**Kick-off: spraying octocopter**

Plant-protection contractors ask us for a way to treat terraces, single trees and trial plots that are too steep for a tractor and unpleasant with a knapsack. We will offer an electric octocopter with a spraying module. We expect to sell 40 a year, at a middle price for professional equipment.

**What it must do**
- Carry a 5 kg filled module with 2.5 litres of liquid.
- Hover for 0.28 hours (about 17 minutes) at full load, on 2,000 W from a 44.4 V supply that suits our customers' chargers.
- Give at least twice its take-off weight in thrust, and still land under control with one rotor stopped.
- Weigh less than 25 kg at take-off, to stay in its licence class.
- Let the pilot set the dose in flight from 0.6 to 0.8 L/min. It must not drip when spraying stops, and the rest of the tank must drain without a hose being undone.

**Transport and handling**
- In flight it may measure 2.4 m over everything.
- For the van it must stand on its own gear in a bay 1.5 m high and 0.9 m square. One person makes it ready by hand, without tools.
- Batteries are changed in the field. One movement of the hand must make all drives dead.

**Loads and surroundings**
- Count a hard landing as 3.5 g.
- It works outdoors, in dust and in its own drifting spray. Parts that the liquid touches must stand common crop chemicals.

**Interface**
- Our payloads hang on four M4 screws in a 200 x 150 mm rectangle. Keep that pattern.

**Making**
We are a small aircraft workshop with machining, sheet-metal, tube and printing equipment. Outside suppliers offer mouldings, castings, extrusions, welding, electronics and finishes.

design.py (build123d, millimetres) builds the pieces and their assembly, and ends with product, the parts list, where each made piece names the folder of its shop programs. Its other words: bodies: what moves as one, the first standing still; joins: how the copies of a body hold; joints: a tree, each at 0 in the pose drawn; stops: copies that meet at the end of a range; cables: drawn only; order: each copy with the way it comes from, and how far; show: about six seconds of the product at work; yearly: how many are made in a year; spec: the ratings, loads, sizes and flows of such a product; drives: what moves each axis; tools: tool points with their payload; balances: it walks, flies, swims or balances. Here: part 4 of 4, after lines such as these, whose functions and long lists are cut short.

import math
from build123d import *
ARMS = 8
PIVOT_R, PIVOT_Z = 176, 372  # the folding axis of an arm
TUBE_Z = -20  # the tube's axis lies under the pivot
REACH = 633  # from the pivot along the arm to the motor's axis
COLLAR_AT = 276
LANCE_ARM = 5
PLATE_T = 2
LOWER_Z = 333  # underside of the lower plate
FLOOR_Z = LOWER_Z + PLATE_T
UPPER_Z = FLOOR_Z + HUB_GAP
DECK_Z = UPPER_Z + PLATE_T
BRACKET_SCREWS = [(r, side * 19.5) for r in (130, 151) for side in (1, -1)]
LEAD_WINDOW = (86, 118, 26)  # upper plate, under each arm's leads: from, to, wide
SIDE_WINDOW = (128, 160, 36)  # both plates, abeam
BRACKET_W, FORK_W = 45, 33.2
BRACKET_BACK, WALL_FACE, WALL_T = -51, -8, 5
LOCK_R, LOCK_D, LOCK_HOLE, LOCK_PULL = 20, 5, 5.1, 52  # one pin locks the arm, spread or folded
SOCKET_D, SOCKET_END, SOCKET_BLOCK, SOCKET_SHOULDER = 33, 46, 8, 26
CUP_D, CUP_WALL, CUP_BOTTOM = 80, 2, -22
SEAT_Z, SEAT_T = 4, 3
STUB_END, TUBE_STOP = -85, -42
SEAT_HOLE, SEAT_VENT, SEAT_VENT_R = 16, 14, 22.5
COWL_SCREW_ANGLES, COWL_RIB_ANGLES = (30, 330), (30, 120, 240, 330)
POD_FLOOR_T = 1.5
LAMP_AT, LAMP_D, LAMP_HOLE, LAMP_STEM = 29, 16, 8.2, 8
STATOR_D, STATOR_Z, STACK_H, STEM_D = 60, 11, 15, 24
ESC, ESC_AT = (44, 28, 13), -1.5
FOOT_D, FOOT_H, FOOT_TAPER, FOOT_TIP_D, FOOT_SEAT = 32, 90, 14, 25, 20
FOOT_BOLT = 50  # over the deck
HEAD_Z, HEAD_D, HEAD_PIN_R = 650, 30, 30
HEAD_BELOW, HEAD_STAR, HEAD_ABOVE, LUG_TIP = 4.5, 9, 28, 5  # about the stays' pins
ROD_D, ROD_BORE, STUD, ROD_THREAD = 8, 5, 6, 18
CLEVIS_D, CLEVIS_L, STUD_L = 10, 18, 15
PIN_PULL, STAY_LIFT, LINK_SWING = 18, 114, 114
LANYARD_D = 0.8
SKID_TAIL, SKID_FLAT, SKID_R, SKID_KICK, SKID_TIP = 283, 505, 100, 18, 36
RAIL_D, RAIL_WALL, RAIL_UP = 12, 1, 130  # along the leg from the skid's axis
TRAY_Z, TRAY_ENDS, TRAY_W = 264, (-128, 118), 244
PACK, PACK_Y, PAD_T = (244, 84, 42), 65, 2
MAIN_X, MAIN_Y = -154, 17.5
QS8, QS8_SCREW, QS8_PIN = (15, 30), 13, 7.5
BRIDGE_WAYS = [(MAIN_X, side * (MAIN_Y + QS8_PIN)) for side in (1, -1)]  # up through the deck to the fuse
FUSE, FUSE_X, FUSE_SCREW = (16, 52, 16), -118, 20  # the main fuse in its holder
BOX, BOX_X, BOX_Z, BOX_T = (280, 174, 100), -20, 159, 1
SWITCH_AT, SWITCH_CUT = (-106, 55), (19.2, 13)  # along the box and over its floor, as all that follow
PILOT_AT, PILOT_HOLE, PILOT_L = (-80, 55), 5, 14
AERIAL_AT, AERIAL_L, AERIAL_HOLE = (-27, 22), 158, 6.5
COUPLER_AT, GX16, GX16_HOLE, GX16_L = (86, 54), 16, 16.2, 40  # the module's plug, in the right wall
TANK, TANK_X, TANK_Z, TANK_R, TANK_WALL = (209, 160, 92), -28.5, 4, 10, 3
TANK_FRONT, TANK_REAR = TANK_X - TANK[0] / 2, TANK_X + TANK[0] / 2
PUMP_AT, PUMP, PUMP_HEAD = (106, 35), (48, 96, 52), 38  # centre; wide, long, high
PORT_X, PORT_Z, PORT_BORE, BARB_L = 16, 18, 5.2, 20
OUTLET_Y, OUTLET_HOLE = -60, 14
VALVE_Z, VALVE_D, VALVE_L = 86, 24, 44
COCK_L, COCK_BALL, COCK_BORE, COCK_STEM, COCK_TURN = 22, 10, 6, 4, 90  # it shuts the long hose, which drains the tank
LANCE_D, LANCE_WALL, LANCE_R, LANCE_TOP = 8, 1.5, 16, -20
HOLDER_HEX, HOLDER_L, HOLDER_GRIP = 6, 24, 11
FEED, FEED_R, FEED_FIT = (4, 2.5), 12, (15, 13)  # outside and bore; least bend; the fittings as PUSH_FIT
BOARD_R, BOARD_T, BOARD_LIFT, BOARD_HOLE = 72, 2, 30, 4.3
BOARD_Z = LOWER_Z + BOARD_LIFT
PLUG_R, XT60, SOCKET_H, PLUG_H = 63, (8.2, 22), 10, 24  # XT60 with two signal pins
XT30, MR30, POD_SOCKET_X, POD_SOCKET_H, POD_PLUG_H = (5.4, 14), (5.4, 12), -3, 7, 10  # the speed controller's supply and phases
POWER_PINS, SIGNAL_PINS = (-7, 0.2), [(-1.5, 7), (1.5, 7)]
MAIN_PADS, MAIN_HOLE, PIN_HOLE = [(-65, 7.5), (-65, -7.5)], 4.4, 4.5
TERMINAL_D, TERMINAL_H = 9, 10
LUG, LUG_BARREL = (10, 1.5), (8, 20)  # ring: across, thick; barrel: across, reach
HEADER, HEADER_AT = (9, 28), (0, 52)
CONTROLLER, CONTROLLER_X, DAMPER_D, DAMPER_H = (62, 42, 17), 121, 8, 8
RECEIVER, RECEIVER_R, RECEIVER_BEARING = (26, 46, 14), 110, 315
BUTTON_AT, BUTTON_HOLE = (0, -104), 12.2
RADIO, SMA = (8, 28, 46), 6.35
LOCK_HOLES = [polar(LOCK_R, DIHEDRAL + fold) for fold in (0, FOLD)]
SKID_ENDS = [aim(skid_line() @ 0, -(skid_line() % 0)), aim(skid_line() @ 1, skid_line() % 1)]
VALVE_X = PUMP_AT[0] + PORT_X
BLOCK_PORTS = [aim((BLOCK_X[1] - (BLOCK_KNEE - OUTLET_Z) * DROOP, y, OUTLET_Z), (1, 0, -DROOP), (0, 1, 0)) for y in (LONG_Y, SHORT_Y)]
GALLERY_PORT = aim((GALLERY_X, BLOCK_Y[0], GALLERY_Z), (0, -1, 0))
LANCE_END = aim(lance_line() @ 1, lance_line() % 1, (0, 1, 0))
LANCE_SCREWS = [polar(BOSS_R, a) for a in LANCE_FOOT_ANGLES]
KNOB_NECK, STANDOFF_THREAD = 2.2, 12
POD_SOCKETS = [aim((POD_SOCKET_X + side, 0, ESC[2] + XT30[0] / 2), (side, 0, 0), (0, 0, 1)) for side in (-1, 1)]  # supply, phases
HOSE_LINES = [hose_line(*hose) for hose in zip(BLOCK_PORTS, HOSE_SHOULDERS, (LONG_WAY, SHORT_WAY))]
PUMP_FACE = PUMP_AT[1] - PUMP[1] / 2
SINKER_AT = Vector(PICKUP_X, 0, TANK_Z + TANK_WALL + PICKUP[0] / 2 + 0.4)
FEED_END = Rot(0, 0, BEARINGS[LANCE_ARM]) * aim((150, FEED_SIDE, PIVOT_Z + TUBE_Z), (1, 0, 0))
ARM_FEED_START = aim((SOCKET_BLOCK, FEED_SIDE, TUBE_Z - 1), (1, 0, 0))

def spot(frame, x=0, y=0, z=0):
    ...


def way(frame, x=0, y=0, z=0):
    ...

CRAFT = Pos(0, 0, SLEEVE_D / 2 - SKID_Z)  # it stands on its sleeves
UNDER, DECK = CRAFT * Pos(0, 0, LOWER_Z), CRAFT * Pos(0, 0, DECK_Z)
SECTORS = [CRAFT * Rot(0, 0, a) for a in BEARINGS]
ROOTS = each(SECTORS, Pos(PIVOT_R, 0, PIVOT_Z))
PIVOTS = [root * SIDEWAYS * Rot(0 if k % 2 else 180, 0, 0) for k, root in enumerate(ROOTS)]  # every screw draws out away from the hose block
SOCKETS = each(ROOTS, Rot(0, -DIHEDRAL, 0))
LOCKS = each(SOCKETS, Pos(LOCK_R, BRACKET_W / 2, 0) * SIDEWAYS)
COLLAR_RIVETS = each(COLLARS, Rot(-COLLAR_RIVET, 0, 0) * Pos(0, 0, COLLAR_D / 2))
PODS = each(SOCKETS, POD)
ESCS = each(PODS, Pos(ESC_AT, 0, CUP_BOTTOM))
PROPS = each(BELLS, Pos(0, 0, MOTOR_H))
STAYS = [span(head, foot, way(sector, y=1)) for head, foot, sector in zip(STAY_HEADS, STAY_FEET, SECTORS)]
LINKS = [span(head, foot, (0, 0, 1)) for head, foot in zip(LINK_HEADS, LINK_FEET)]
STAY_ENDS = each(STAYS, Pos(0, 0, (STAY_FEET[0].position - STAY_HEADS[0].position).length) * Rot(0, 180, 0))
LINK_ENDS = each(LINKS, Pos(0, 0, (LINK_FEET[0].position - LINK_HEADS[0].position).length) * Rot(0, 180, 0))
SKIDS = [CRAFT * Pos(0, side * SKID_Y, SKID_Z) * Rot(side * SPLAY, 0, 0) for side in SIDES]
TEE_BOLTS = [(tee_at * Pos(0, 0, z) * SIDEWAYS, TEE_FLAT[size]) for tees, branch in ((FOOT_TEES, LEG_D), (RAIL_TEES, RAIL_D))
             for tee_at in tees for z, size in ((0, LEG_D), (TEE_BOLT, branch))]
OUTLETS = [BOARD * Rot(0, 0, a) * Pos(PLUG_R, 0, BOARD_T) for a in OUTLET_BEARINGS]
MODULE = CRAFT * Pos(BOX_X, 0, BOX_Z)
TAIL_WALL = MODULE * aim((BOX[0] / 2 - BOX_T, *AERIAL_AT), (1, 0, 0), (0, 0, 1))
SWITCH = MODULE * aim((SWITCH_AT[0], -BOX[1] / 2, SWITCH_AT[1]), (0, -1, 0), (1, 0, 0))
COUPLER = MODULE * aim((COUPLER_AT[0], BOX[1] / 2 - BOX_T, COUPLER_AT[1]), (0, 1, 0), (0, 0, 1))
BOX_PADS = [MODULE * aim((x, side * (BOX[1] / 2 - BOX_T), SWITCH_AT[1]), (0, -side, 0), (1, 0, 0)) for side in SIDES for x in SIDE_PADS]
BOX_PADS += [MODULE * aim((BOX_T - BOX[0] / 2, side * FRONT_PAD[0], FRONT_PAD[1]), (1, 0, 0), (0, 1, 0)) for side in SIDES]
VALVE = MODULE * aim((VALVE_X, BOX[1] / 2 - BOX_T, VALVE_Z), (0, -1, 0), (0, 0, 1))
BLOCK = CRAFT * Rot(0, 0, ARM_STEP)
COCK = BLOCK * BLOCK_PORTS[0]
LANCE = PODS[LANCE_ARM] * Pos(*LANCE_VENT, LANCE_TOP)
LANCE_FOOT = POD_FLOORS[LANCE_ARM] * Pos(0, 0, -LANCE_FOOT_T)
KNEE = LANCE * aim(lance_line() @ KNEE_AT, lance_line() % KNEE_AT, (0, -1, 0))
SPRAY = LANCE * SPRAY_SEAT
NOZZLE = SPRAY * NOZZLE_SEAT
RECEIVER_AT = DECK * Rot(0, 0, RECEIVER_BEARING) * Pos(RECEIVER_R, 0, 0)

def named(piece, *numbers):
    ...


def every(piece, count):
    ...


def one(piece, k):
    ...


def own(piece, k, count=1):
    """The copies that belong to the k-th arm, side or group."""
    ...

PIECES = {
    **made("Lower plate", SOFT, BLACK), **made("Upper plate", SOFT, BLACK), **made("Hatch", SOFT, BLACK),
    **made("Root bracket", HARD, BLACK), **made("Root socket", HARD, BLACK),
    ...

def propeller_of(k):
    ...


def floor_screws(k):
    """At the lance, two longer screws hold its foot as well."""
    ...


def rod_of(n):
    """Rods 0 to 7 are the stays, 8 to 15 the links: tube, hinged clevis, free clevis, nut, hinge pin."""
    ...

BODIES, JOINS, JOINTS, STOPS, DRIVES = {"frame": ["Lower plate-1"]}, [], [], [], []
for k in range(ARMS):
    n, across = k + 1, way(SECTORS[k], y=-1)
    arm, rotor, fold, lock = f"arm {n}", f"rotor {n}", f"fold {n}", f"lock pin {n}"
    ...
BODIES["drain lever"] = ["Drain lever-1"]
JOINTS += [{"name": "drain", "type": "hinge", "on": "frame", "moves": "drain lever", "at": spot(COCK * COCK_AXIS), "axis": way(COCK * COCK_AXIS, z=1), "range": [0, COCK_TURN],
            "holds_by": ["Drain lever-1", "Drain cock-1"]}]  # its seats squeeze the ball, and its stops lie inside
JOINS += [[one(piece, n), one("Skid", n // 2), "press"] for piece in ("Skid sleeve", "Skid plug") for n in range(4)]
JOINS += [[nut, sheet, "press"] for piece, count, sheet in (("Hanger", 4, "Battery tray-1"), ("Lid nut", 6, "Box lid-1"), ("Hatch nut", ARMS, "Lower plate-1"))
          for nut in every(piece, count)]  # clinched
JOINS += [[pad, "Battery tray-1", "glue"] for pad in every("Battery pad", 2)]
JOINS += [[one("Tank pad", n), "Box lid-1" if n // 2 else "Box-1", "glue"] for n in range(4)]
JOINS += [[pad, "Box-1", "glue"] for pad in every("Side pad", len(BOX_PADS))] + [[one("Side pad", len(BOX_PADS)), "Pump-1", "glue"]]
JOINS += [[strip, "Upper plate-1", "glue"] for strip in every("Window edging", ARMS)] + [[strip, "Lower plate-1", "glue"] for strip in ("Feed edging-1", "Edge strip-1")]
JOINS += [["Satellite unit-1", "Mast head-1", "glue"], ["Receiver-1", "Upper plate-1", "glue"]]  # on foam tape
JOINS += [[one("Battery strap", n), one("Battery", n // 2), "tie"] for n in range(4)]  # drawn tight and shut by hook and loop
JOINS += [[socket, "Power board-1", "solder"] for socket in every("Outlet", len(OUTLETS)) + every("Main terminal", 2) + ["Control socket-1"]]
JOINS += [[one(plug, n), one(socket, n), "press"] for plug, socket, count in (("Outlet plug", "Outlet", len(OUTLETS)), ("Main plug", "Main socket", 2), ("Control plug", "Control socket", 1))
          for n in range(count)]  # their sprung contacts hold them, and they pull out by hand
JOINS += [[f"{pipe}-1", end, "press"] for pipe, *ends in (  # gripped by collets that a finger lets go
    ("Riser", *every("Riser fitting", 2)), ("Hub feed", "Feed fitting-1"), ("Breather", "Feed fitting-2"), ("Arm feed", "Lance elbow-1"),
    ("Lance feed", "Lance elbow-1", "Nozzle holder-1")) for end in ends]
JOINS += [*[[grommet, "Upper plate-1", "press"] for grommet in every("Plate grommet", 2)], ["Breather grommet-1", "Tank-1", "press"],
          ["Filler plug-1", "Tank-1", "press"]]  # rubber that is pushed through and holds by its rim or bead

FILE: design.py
JOINS += [[f"{hose}-1", f"{end}-1", "press"] for hose, *ends in (
    ("Pickup hose", "Sinker", "Tank elbow"), ("Suction hose", "Tank elbow", "Pump"), ("Delivery hose", "Pump", "Valve"),
    ("Long hose", "Drain cock"), ("Short hose", "Short hose tail"), ("Breather", "Breather grommet")) for end in ends]
JOINS += [[one("Pump hose clamp", n), "Delivery hose-1" if n // 2 else "Suction hose-1", "crimp"] for n in range(4)]
JOINS += [[f"{hose} clamp-1", f"{hose}-1", "crimp"] for hose in ("Long hose", "Short hose")]
JOINS += [["Pump switch-1", "Box-1", "snap"], ["Pilot lamp-1", "Box-1", "snap"], ["Tank grommet-1", "Tank-1", "press"], ["Tank elbow-1", "Tank grommet-1", "press"],
          ["Strainer mesh-1", "Strainer head-1", "press"], ["Lance foot-1", "Lance-1", "clamp"], ["Knee tie-1", "Lance-1", "tie"],
          ["Spray head-1", "Lance-1", "glue"], ["Lance plug-1", "Lance-1", "glue"], ["Nozzle insert-1", "Spray head-1", "glue"]]


# ---------------------------------------------------------------- order of assembly

def put(what, frame=None, travel=30, x=0, y=0, z=0):
    """A step: what goes in, and the way in a frame that it comes from."""
    step = {"put": [what] if isinstance(what, str) else what}
    return {**step, "from": way(frame, x, y, z), "travel": travel} if frame else step


def aside(name, steps, frame, travel, **side):
    """A group that is built on the bench and then fitted."""
    return [{"group": name, "steps": steps}, put("@" + name, frame, travel, **side)]


def threaded(*what):
    return {"put": list(what), "in_place": "threaded"}


def lance_steps():
    """The feed is drawn through the lance on a wire, and out of the hood for its holder."""
    lance = [put("Lance-1"), put("Lance foot-1", LANCE, z=1), put("Lance pinch screw-1", LANCE, y=1), threaded("Knee tie-1"), put("Spray head-1", SPRAY, 90, x=1),
             put("Lance plug-1", LANCE * LANCE_END, z=1), put("Nozzle insert-1", NOZZLE, z=1), threaded("Lance feed-1"), put("Nozzle holder-1", NOZZLE, z=1), put("Spray nozzle-1", NOZZLE, z=1)]
    return [*aside("lance", lance, LANCE, 20, z=-1), put("Lance elbow-1", LANCE, z=1)]


def arm_steps(k):
    pod, limb = PODS[k], SOCKETS[k]
    motor = [one("Motor base", k), one("Motor stator", k), *own("Motor bearing", k, 2), one("Motor bell", k)]
    floor = [put(one("Pod floor", k)), put(one("Lamp", k), pod, z=-1), put(one("Lamp nut", k), pod, z=1), put(one("Speed controller", k), pod, z=1),
             put(one("Supply plug", k), pod, 8, x=-1), put(one("Phase plug", k), pod, 5, x=1), *(lance_steps() if k == LANCE_ARM else [])]
    return [
        put(one("Motor seat", k)), put(motor, pod, z=1), put(own("Motor screw", k, 4), pod, 40, z=-1),
        put(one("Seat bush", k), limb, 60, x=-1), put(one("Pod clamp", k), limb, x=-1), put(one("Arm tube", k), limb, 60, x=-1), put(one("Rivet", 2 * k + 1), limb, z=1), put(one("Clamp screw", k), limb, y=1),
        *aside(f"pod floor {k + 1}", floor, pod, 30, z=-1), *[threaded("Arm feed-1")] * (k == LANCE_ARM), put(floor_screws(k), pod, 18, z=-1), put(one("Cowl", k), pod, 70, z=1),
        *[put(screw, pod * Rot(0, 0, a), x=1) for screw, a in zip(own("Cowl screw", k, 2), COWL_SCREW_ANGLES)],
        put(one("Arm collar", k), limb, COLLAR_AT + 20, x=-1), put(one("Collar rivet", k), COLLAR_RIVETS[k], z=1), put(one("Collar screw", k), limb, y=1),
        put(one("Root socket", k), limb, 60, x=-1), put(one("Rivet", 2 * k), limb, z=-1), put(own("Socket screw", k, 2), limb, y=1), put(one("Socket bush", k), limb, x=-1)]


def rod_steps(r, frame, out):
    rod_tube, hinged, free, nut, pin = rod_of(r)
    end = [put(free), put(nut, frame, z=-1)]
    steps = [put(rod_tube), put(hinged, frame, z=-1), *aside(f"rod end {r + 1}", end, frame, 20, z=1)]
    return [*aside(f"rod {r + 1}", steps, frame, 20, x=out), put(pin, frame, 20, y=1), put([one("Detent pin", r), one("Detent catch", r)], frame, 20, y=1)]


def tee_bolt_steps(*numbers):
    """Bolts 0 to 7 lie in the foot tees, 8 to 15 in the rail tees; the odd ones cross a branch."""
    steps = []
    for n in numbers:
        bolt = one("Tee bolt", n) if n < 8 else one("Rail bolt", n // 2 - 4) if n % 2 else one("Tee bolt", n // 2 + 4)
        steps += [put(bolt, TEE_BOLTS[n][0], z=1), put(one("Tee nut", n), TEE_BOLTS[n][0], 10, z=-1)]
    return steps


def gear_steps(s):
    frame, (rear, front) = SKIDS[s], (2 * s, 2 * s + 1)
    rail = [put(one("Side rail", s)), put(one("Rail tee", rear), frame, x=1), put(one("Rail tee", front), frame, x=-1), *tee_bolt_steps(9 + 4 * s, 11 + 4 * s)]
    skid = [put(one("Skid", s)), *[put(one(piece, n), frame, 2 * SKID_TAIL, x=1) for piece, n in (("Skid sleeve", front), ("Foot tee", front), ("Foot tee", rear), ("Skid sleeve", rear))],
            *tee_bolt_steps(4 * s, 2 + 4 * s), *[put(one("Skid plug", n), frame * end, z=1) for n, end in zip((rear, front), SKID_ENDS)]]
    return [*aside(f"rail {s + 1}", rail, frame, RAIL_UP + 20, z=-1), *tee_bolt_steps(8 + 4 * s, 10 + 4 * s),
            *aside(f"skid {s + 1}", skid, frame, 40, z=-1), *tee_bolt_steps(1 + 4 * s, 3 + 4 * s)]


def down(what, travel=30):
    return put(what, CRAFT, travel, z=1)


def up(what, travel=30):
    return put(what, CRAFT, travel, z=-1)


BLOCK_STEPS = [put("Hose block-1"), put("Port plug-2", BLOCK * GALLERY_PORT, z=1), up("Riser fitting-2"), put(every("Feed fitting", 2), BLOCK, x=-1),
               put(["Drain cock-1", "Drain lever-1"], COCK, z=1), put("Short hose tail-1", BLOCK * BLOCK_PORTS[1], z=1)]
DECK_STEPS = [put("Upper plate-1"), threaded(*every("Window edging", ARMS)),  # bent into the windows
              down(every("Plate grommet", 2)), *[down([one("Damper", n), *own("Damper stud", n, 2)]) for n in range(4)], up(named("Damper nut", 1, 3, 5, 7)),
              down("Flight controller-1"), down(named("Damper nut", 2, 4, 6, 8)), down("Receiver-1"), down("Arming button-1"), up("Button nut-1"),
              down("Main fuse-1"), up(every("Fuse screw", 2)), *aside("hose block", BLOCK_STEPS, CRAFT, 20, z=-1), down(every("Block screw", 2))]
LID_STEPS = [put("Box lid-1"), put(named("Lid nut", 1, 2, 3), CRAFT, y=1), put(named("Lid nut", 4, 5, 6), CRAFT, y=-1), up(named("Tank pad", 3, 4))]
SINKER_WAY = [[TANK[0] / 2, 0, 0], [0, OUTLET_Y - SINKER_AT.Y, PORT_Z - SINKER_AT.Z], [TANK[0] / 2, 0, 0]]
# Sinker, pickup hose and elbow are pushed together first and go through the grommet as one
TANK_STEPS = [put("Tank-1"), down("Breather grommet-1"), put("Tank grommet-1", CRAFT, x=1), {"put": ["Sinker-1"], "path": SINKER_WAY},
              threaded("Pickup hose-1"), put("Tank elbow-1", CRAFT, 40, x=1)]
PUMP_STEPS = [put("Pump-1"), put(one("Side pad", len(BOX_PADS)), CRAFT, x=-1), put("Suction hose-1", CRAFT, y=-1), put("Pump hose clamp-2", CRAFT, 50, y=-1),
              put("Pump hose clamp-1", CRAFT, y=-1), *aside("tank", TANK_STEPS, CRAFT, 110, y=-1)]
STRAINER_STEPS = [put("Strainer head-1"), put("Port plug-1", CRAFT, x=-1), down("Riser fitting-1"), down("Riser-1"), up("Strainer mesh-1"),
                  *aside("bowl", [put("Strainer bowl-1"), down("Bowl seal-1")], CRAFT, 60, z=-1)]
U_STEPS = [put("Delivery hose-1"), put(named("Pump hose clamp", 3, 4), CRAFT, y=1)]
BOX_STEPS = [put("Box-1"), put(["Pump switch-1", "Pilot lamp-1"], SWITCH, z=1), put("Telemetry radio-1", TAIL_WALL, z=-1), put("Radio nut-1", TAIL_WALL, z=1),
             *[put(one("Side pad", n), pad, 10, z=1) for n, pad in enumerate(BOX_PADS)],
             down(named("Tank pad", 1, 2), BOX[2]), *aside("tank and pump", PUMP_STEPS, CRAFT, BOX[2], z=1), up(every("Pump screw", 4)),
             {"put": ["Module socket-1"], "path": [way(COUPLER, z=-12), way(CRAFT, x=10, z=BOX[2] / 2)]}, put("Module nut-1", COUPLER, z=1),
             *aside("strainer", STRAINER_STEPS, CRAFT, 20, y=1), put("Strainer screw-1", CRAFT, y=-1), put("Valve-1", VALVE, 15, z=1),
             {"group": "delivery", "steps": U_STEPS}, threaded("@delivery")]  # bent and pushed on its two tails
HATCH_STEPS = [put("Hatch-1"), down(every("Board spacer", 4)), up(every("Pillar screw", 4)), down("Power board-1"),
               down(every("Outlet", len(OUTLETS)) + every("Main terminal", 2) + ["Control socket-1"]), down(every("Pillar", 4))]

ORDER = [
    put("Lower plate-1"), down(every("Hatch nut", ARMS)), put("Edge strip-1", CRAFT, 10, y=-1), threaded("Feed edging-1"),  # bent into its window
    *[step for k in range(ARMS) for step in aside(f"bracket {k + 1}", [put(one("Root bracket", k)), up(own("Bracket dowel", k, 2))], CRAFT, 30, z=1)], up(every("Lower screw", 4 * ARMS)),
    down(every("Main socket", 2)), up(every("Main socket screw", 4)),
    up(every("Saddle", 8)), up(every("Hoop", 2)), up(every("Saddle cap", 8)), down(every("Saddle screw", 16), 70),
    *gear_steps(0), *gear_steps(1),
    *[step for k in range(ARMS) for step in (*aside(f"arm {k + 1}", arm_steps(k), SECTORS[k], 40, x=1),
                                            put(one("Pivot screw", k), PIVOTS[k], 55, z=1), put(one("Pivot nut", k), PIVOTS[k], 10, z=-1),
                                            put(BODIES[f"lock pin {k + 1}"], LOCKS[k], LOCK_PULL, z=1))],
    *aside("deck", DECK_STEPS, CRAFT, 90, z=1), down(every("Upper screw", 4 * ARMS)),
    *aside("hatch", HATCH_STEPS, CRAFT, 60, z=-1), up(every("Hatch screw", ARMS)), down("Mast foot-1"), down(every("Foot screw", 4)), threaded("Hub feed-1"),
    put(every("Main lug", 2), CRAFT, 15, x=-1), down(every("Terminal screw", 2)), down(every("Outlet plug", len(OUTLETS)) + ["Control plug-1"], 20),
    down("Mast-1", FOOT_H), down("Mast head-1", 40), down("Satellite unit-1"), down("Mast cap-1", 50),
    put(every("Mast bolt", 2), CRAFT, 45, y=1), put(every("Mast nut", 2), CRAFT, 10, y=-1),
    *[step for k in range(ARMS) for step in (*rod_steps(k, STAYS[k], -1), *rod_steps(k + ARMS, LINKS[k], 1))],
    up(every("Tray post", 8)), *aside("tray", [put("Battery tray-1"), down(every("Hanger", 4)), down(every("Battery pad", 2))], CRAFT, 270, z=-1),
    up(every("Post screw", 8)), *aside("lid", LID_STEPS, CRAFT, 270, z=-1), up(every("Hanger screw", 4)),
    *aside("box", BOX_STEPS, CRAFT, 340, z=-1), put(named("Lid screw", 1, 2, 3), CRAFT, y=-1), put(named("Lid screw", 4, 5, 6), CRAFT, y=1),
    put("Aerial-1", TAIL_WALL, z=1), put("Module plug-1", COUPLER, 15, z=1), threaded("Breather-1"), down("Filler plug-1", 15),
    *[step for port, hose in zip(BLOCK_PORTS, ("Long hose", "Short hose"))
      for step in aside(hose.lower(), [put(f"{hose}-1"), put(f"{hose} clamp-1", BLOCK * port, z=-1)], BLOCK * port, 30, z=1)],
    put(every("Battery", 2), CRAFT, 320, x=-1), threaded(*every("Battery strap", 4)), up(every("Main plug", 2), 15),
    *[put(what, PROPS[k], z=1) for k in range(ARMS) for what in (propeller_of(k), one("Propeller cap", k), own("Propeller screw", k, 4))],
]


# ---------------------------------------------------------------- electrics
# Main rail, 44.4 V (50.4 full), 45 A in hover and 185 A for 5 s, after which the flight controller holds 150 A: two packs in series, their 150 A plugs, the panel sockets, 8 AWG leads with ring lugs to the power board.
#   The 150 A fuse lies on the deck, in the bridge between the packs; it opens only on a short ahead of the branch fuses.
#   Pulling either plug cuts every drive; the arming button and the radio's motor cut stop the motors through the flight controller.
# Each motor, 23 A at peak: a 30 A fuse under the board, its XT60 outlet, a red and a black 14 AWG lead, an XT30 plug in its 40 A speed controller,
#   and three phase leads on an MR30 plug. No encoder, no brake.
# Each orange twin lead: the throttle signal, and 12 V (0.2 A for all eight, from a converter on the board) for the lamp, which hangs on the controller.
# Pump 0.9 A, valve 0.1 A and pilot lamp, 44.4 V: ninth outlet, behind a 3 A fuse and a transistor that the flight controller drives, the module's GX16 plug,
#   then the rocker switch in the red lead. The outlet's signal pins set the pump's speed: 0.55 to 0.9 L/min, at 2 to 5 bar on the nozzle.
# 5 V, 1 A, from a second converter: control loom to the flight controller, with throttles, spray and speed signals, current and voltage sense;
#   from there one lead of several cores each to receiver, satellite unit, arming button and, through the module's plug, telemetry radio.

RED_WIRE, BLACK_WIRE, ORANGE_WIRE, GREY_WIRE = "#b3202a rubber", "black rubber", "#e07a20 rubber", "#55565a rubber"
X, Y, Z = Vector(1, 0, 0), Vector(0, 1, 0), Vector(0, 0, 1)
PLUG_TOP = BOARD_Z + BOARD_T + SOCKET_H + PLUG_H
LOOP_Z = 424  # the leads' slack for the fold stands over the hub
LEAD_Z = TUBE_Z - 6  # they lie low in the tube
POD_PLUG_BACK = POD_SOCKET_H + POD_PLUG_H


def run(body, frame, *points):
    """Points of a cable in a frame: x, y, z and the way on."""
    return [[body, spot(frame, x, y, z), way(frame, *ahead.normalized())] for x, y, z, ahead in points]


def cable(size, finish, *runs):
    return {"d": size, "finish": finish, "through": [point for points in runs for point in points]}


def arm_lead(k, size, finish, pin, y, loop):
    """From the outlet over the hub, through bracket and tube, to the speed controller's plug."""
    arm, window = f"arm {k + 1}", sum(LEAD_WINDOW[:2]) / 2
    return cable(size, finish,
                 run("frame", SECTORS[k], (PLUG_R, pin, PLUG_TOP, Z), ((PLUG_R + window) / 2, y, LOOP_Z + loop, X), (window, y, PLUG_TOP, -Z), (window, y, UPPER_Z - 14, -Z),
                     (window + 26, y, PIVOT_Z + LEAD_Z - 2, X), (PIVOT_R + WALL_FACE - WALL_T, y, PIVOT_Z + LEAD_Z - 2, X)),
                 run(arm, SOCKETS[k], (SOCKET_BLOCK, y, LEAD_Z, X), (COLLAR_AT, y, LEAD_Z, X), (REACH + TUBE_STOP, y, LEAD_Z, X)),
                 run(arm, ESCS[k] * POD_SOCKETS[0], (0, y, POD_PLUG_BACK, -Z)))


def pod_leads(k):
    """The phases have slack enough to let the floor down and unplug them."""
    arm, top = f"arm {k + 1}", CUP_BOTTOM + ESC[2]
    phases = [cable(2.4, BLACK_WIRE, run(arm, ESCS[k] * POD_SOCKETS[1], (0, -y, POD_PLUG_BACK, Z)),
                    run(arm, PODS[k], (24 + y, -11, top + 2, -Y), (11, -SEAT_VENT_R - y, top - 1, -X), (0, -SEAT_VENT_R - y, SEAT_Z - SEAT_T, Z),
                        (0, 1 - SEAT_VENT_R - y, SEAT_Z + STATOR_Z - 2.5, Z))) for y in (-2.6, 0, 2.6)]
    lamp = [cable(1.3, finish, run(arm, PODS[k], (LAMP_AT + side, 0, CUP_BOTTOM - POD_FLOOR_T + LAMP_STEM, Z), (LAMP_AT + side, 0, top, Z), (LAMP_AT - 6, 6 + side, top + 6, Y - X),
                                   (LAMP_AT - 12, 11 + side, top, -Z))) for side, finish in ((1, RED_WIRE), (-1, BLACK_WIRE))]
    return phases + lamp


def pack_lead(side, pole, finish):
    """From a pack's nose up into its plug; pole 1 is the outer."""
    y, high, plug = MAIN_Y + pole * QS8_PIN, TRAY_Z + PLATE_T + PAD_T + PACK[2] / 2, FLOOR_Z - SOCKET_H - PLUG_H
    return cable(6, finish, run("frame", CRAFT, (-PACK[0] / 2, side * (PACK_Y + 10 + 12 * pole), high, -X), (MAIN_X - 2 - 4 * pole, side * (y + 30), plug - 27 + 3 * pole, -side * Y),
                                (MAIN_X, side * y, plug, Z)))


def main_lead(side, finish):
    x, y, high = MAIN_PADS[0][0], side * MAIN_PADS[0][1], BOARD_Z + BOARD_T + TERMINAL_H + LUG_BARREL[0] / 2
    return cable(6, finish, run("frame", CRAFT, (MAIN_X, side * (MAIN_Y - QS8_PIN), FLOOR_Z + 4, Z), (MAIN_X + 40, y, high, X), (x - LUG[0], y, high, X)))


def bridge_lead(x, y):
    """From a socket's outer pin up through the deck, and over into the fuse."""
    top = DECK_Z + FUSE[2]
    return cable(6, RED_WIRE, run("frame", CRAFT, (x, y, FLOOR_Z + 4, Z), (x, y, top, Z), ((x + FUSE_X) / 2, 0.7 * y, top + 20, Vector(FUSE_X - x, -0.6 * y)), (FUSE_X, 0.4 * y, top, -Z)))


def to_controller(y, z):
    return run("frame", DECK, (CONTROLLER_X - CONTROLLER[0] / 2, y, DAMPER_H + z, X))


def from_module(x):
    """From the module's plug up through both plates' side windows, and in under the leads' loops."""
    side, turn = sum(SIDE_WINDOW[:2]) / 2, GX16_L + 20
    return (run("frame", COUPLER, (0, x, GX16_L, Z), (20, x, turn, X))
            + run("frame", CRAFT, (x, side, LOWER_Z - 6, Z), (x, side, UPPER_Z - 8, Z), (x, side - 18, DECK_Z + 6, -Y), (30 + x, 76 + x, DECK_Z + 4, X - Y)))


PUMP_TOP = (PUMP_AT[0] - 8, PUMP_FACE + PUMP_HEAD / 2, BOX_T + PUMP[2])
SWITCH_TABS = -BOX[1] / 2 + 20
TANK_SIDE = -TANK[1] / 2 - 3
FEED_ARM = f"arm {LANCE_ARM + 1}"


def along_tank(x, y, z):
    """From a terminal in the tank's notch along its side to the pump's bay."""
    return run("frame", MODULE, (x, y, SWITCH_AT[1], Y), (x, y + 8, (SWITCH_AT[1] + z) / 2, math.copysign(1, z - SWITCH_AT[1]) * Z), (x + 2, y - 4, z, -Y),
               (x + 16, TANK_SIDE, z, X), (TANK_REAR - TANK_R, TANK_SIDE, z, X))


def to_socket(x, z):
    return run("frame", MODULE, (COUPLER_AT[0] + x, 30, COUPLER_AT[1] + 8 + z, Y), (COUPLER_AT[0] + x, BOX[1] / 2 - BOX_T - 12, COUPLER_AT[1] + z, Y))


def on_pump(x, y, ahead):
    return run("frame", MODULE, (PUMP_TOP[0] + x, PUMP_TOP[1] + y, PUMP_TOP[2], ahead))


def rod_lanyard(name, end):
    """From the knob of a rod's pin to the rod."""
    knob = CLEVIS_D
    return cable(LANYARD_D, "stainless steel", run(name.replace(" ", " pin "), end, (0, knob, KNOB_NECK, Z)), run(name, end, (0, knob + PIN_PULL / 2, 24, Z), (0, ROD_D / 2, 36, -Y)))


def lock_lanyard(k):
    """From the knob of an arm's lock pin to the head of a screw under its bracket."""
    (r, y), (u, w), knob, under = BRACKET_SCREWS[2], LOCK_HOLES[0], BRACKET_W / 2 + 5, LOWER_Z - PIVOT_Z - 1
    return cable(LANYARD_D, "stainless steel", run(f"lock pin {k + 1}", ROOTS[k], (u, knob, w - KNOB_NECK, -Z)),
                 run("frame", ROOTS[k], (0, knob, under - 22, -X), (r - PIVOT_R + 2, y, under, Z / 2 - X)))


CABLES = [
    *[lead for k in range(ARMS) for lead in (arm_lead(k, 3.6, RED_WIRE, POWER_PINS[0], -4.3, 0), arm_lead(k, 3.6, BLACK_WIRE, POWER_PINS[1], 0, -4),
                                             arm_lead(k, 2.4, ORANGE_WIRE, SIGNAL_PINS[0][1], 4.3, 3), *pod_leads(k))],
    pack_lead(1, -1, RED_WIRE), pack_lead(1, 1, BLACK_WIRE), pack_lead(-1, 1, RED_WIRE), pack_lead(-1, -1, BLACK_WIRE), main_lead(1, RED_WIRE), main_lead(-1, BLACK_WIRE),
    *[bridge_lead(x, y) for x, y in BRIDGE_WAYS],
    cable(5, GREY_WIRE, run("frame", CRAFT, (*HEADER_AT, PLUG_TOP, Z), (16, 38, LOOP_Z, X - Y), (52, 8, LOOP_Z, X - Y / 3)), to_controller(4, 11)),
    cable(3, BLACK_WIRE, run("frame", CRAFT, (4, 0, HEAD_Z + HEAD_ABOVE, -Z), (4, 0, HEAD_Z, -Z), (4, 0, DECK_Z + FOOT_BOLT, -Z), (4, 0, UPPER_Z, -Z), (15, -3, UPPER_Z - 10, X - Y / 3),
                             (37, -11, UPPER_Z - 10, X - Y / 3), (48, -14, DECK_Z, Z), (48, -14, PLUG_TOP, Z), (62, -10, PLUG_TOP + 12, X)), to_controller(-4, 13)),
    cable(2.4, BLACK_WIRE, run("frame", RECEIVER_AT, (-RECEIVER[0] / 2, 0, 6, -X), (-RECEIVER[0] - 4, 14, 6, Y)), run("frame", DECK, (76, -29, 10, Y + X / 3)), to_controller(-17, 8)),
    cable(2.4, ORANGE_WIRE, run("frame", CRAFT * Pos(*BUTTON_AT, DECK_Z), (0, 0, -18, -Z), (0, 9, -27, Y), (0, 18, -18, Z), (0, 28, -8, Y), (2, 48, 2, Y + Z)),
          run("frame", CRAFT, (22, -40, PLUG_TOP + 4, X + Y / 2), (56, -15, PLUG_TOP + 17, X + Y / 3)), to_controller(-10, 12)),
    cable(4, BLACK_WIRE, from_module(-1.8), run("frame", CRAFT, (46, 50, DECK_Z + 6, -Y), (50, 16, PLUG_TOP + 14, X / 2 - Y), (PLUG_R, 0, PLUG_TOP, -Z))),
    cable(3, GREY_WIRE, from_module(1.8), run("frame", DECK, (60, 56, 4, X - Y), (76, 29, 10, X / 3 - Y)), to_controller(17, 8)),
    cable(3, GREY_WIRE, run("frame", MODULE, (BOX[0] / 2 - BOX_T - RADIO[0] / 2, AERIAL_AT[0], AERIAL_AT[1] + RADIO[2] - 12, Z), (118, -14, 70, Y - X)), to_socket(2, 3)),
    cable(2, RED_WIRE, along_tank(SWITCH_AT[0], SWITCH_TABS, 38), run("frame", MODULE, (82, -66, 46, Y + Z / 2), (82, -20, 62, Y)), to_socket(-3, 0)),
    cable(2, RED_WIRE, along_tank(SWITCH_AT[0] + 7, SWITCH_TABS, 72), run("frame", MODULE, (88, -60, 72, Y)), on_pump(0, -10, -Z)),
    cable(2, BLACK_WIRE, on_pump(0, 0, Z), to_socket(0, -2)), cable(2, ORANGE_WIRE, on_pump(3, 6, Z), to_socket(3, -1)),
    cable(1.3, BLACK_WIRE, along_tank(PILOT_AT[0], PILOT_L - BOX[1] / 2, 76), run("frame", MODULE, (90, -60, 76, Y)), on_pump(0, -2, -Z)),
    cable(1.3, RED_WIRE, run("frame", MODULE, (PILOT_AT[0] - 1, PILOT_L - BOX[1] / 2, PILOT_AT[1], Y), (PILOT_AT[0] - 10, SWITCH_TABS + 8, PILOT_AT[1], -X), (SWITCH_AT[0] + 7, SWITCH_TABS, SWITCH_AT[1], -Y))),
    *[cable(1.6, finish, on_pump(8 + x, 10, Z), run("frame", MODULE, (VALVE_X - 6, 46 + x, 64, Y), (VALVE_X, 60 + x, VALVE_Z - VALVE_D / 2, Z))) for x, finish in ((0, RED_WIRE), (4, BLACK_WIRE))],
    cable(FEED[0], "black plastic", run("frame", CRAFT * FEED_END, (0, 0, 0, Z)), run(FEED_ARM, SOCKETS[LANCE_ARM] * ARM_FEED_START, (0, 0, 0, Z))),
    # A cord from a screw of the lance's foot steadies its knee
    cable(3, BLACK_WIRE, run(FEED_ARM, LANCE_FOOT, (*LANCE_SCREWS[0], -2, -X - Z / 2)), run(FEED_ARM, KNEE, (0, LANCE_D / 2 + 3, -3.5, Z))),
    *[rod_lanyard(f"{kind} {k + 1}", ends[k]) for kind, ends in (("stay", STAY_ENDS), ("link", LINK_ENDS)) for k in range(ARMS)],
    *[lock_lanyard(k) for k in range(ARMS)],
]


def spin(turns):
    """Neighbours turn against each other."""
    return {f"rotor {k + 1}": 360 * turns * (1 if k % 2 else -1) for k in range(ARMS)}


product = {
    "name": "Braced octocopter with a spraying module",
    "yearly": 40,
    "pieces": PIECES,
    "bodies": BODIES,
    "joins": JOINS,
    "joints": JOINTS,
    "stops": STOPS,
    "drives": DRIVES,
    "tools": [{"on": "Battery tray-1", "at": spot(MODULE, z=BOX[2] / 2), "payload_kg": 5}],
    "balances": True,
    "cables": CABLES,
    "order": ORDER,
    "show": [{"move": spin(1), "seconds": 1.5}, {"move": spin(10), "seconds": 4.5, "steady": True}],
    "spec": {
        "grams": 16500,  # an estimate: 19 kg at take-off, less the liquid
        "volts": 44.4, "watts": 2000, "run_hours": 0.28,
        "loads": [{"on": "Motor seat-1", "newtons": 60, "way": way(PODS[0], z=1)}, {"on": "Tank-1", "newtons": 85, "way": [0, 0, -1]}, {"in": "Strainer bowl-1", "bar": 10}],
        "flows": [{"of": "water", "bar": 8.5, "in": spot(MODULE, *SINKER_AT), "out": spot(CRAFT * FEED_END, z=-3), "bore": 2},
                  {"of": "water", "bar": 8.5, "in": spot(SOCKETS[LANCE_ARM] * ARM_FEED_START, z=3), "out": spot(NOZZLE, z=HOLDER_HEX - 2), "bore": 2},
                  {"of": "water", "bar": 8.5, "in": spot(MODULE, VALVE_X, PUMP_FACE - BARB_L, PORT_Z), "out": spot(BLOCK, *(HOSE_LINES[0] @ 0.99)), "bore": 5,
                   "open": {"drain": COCK_TURN}, "shut": {"drain": 0}}],
    },
}
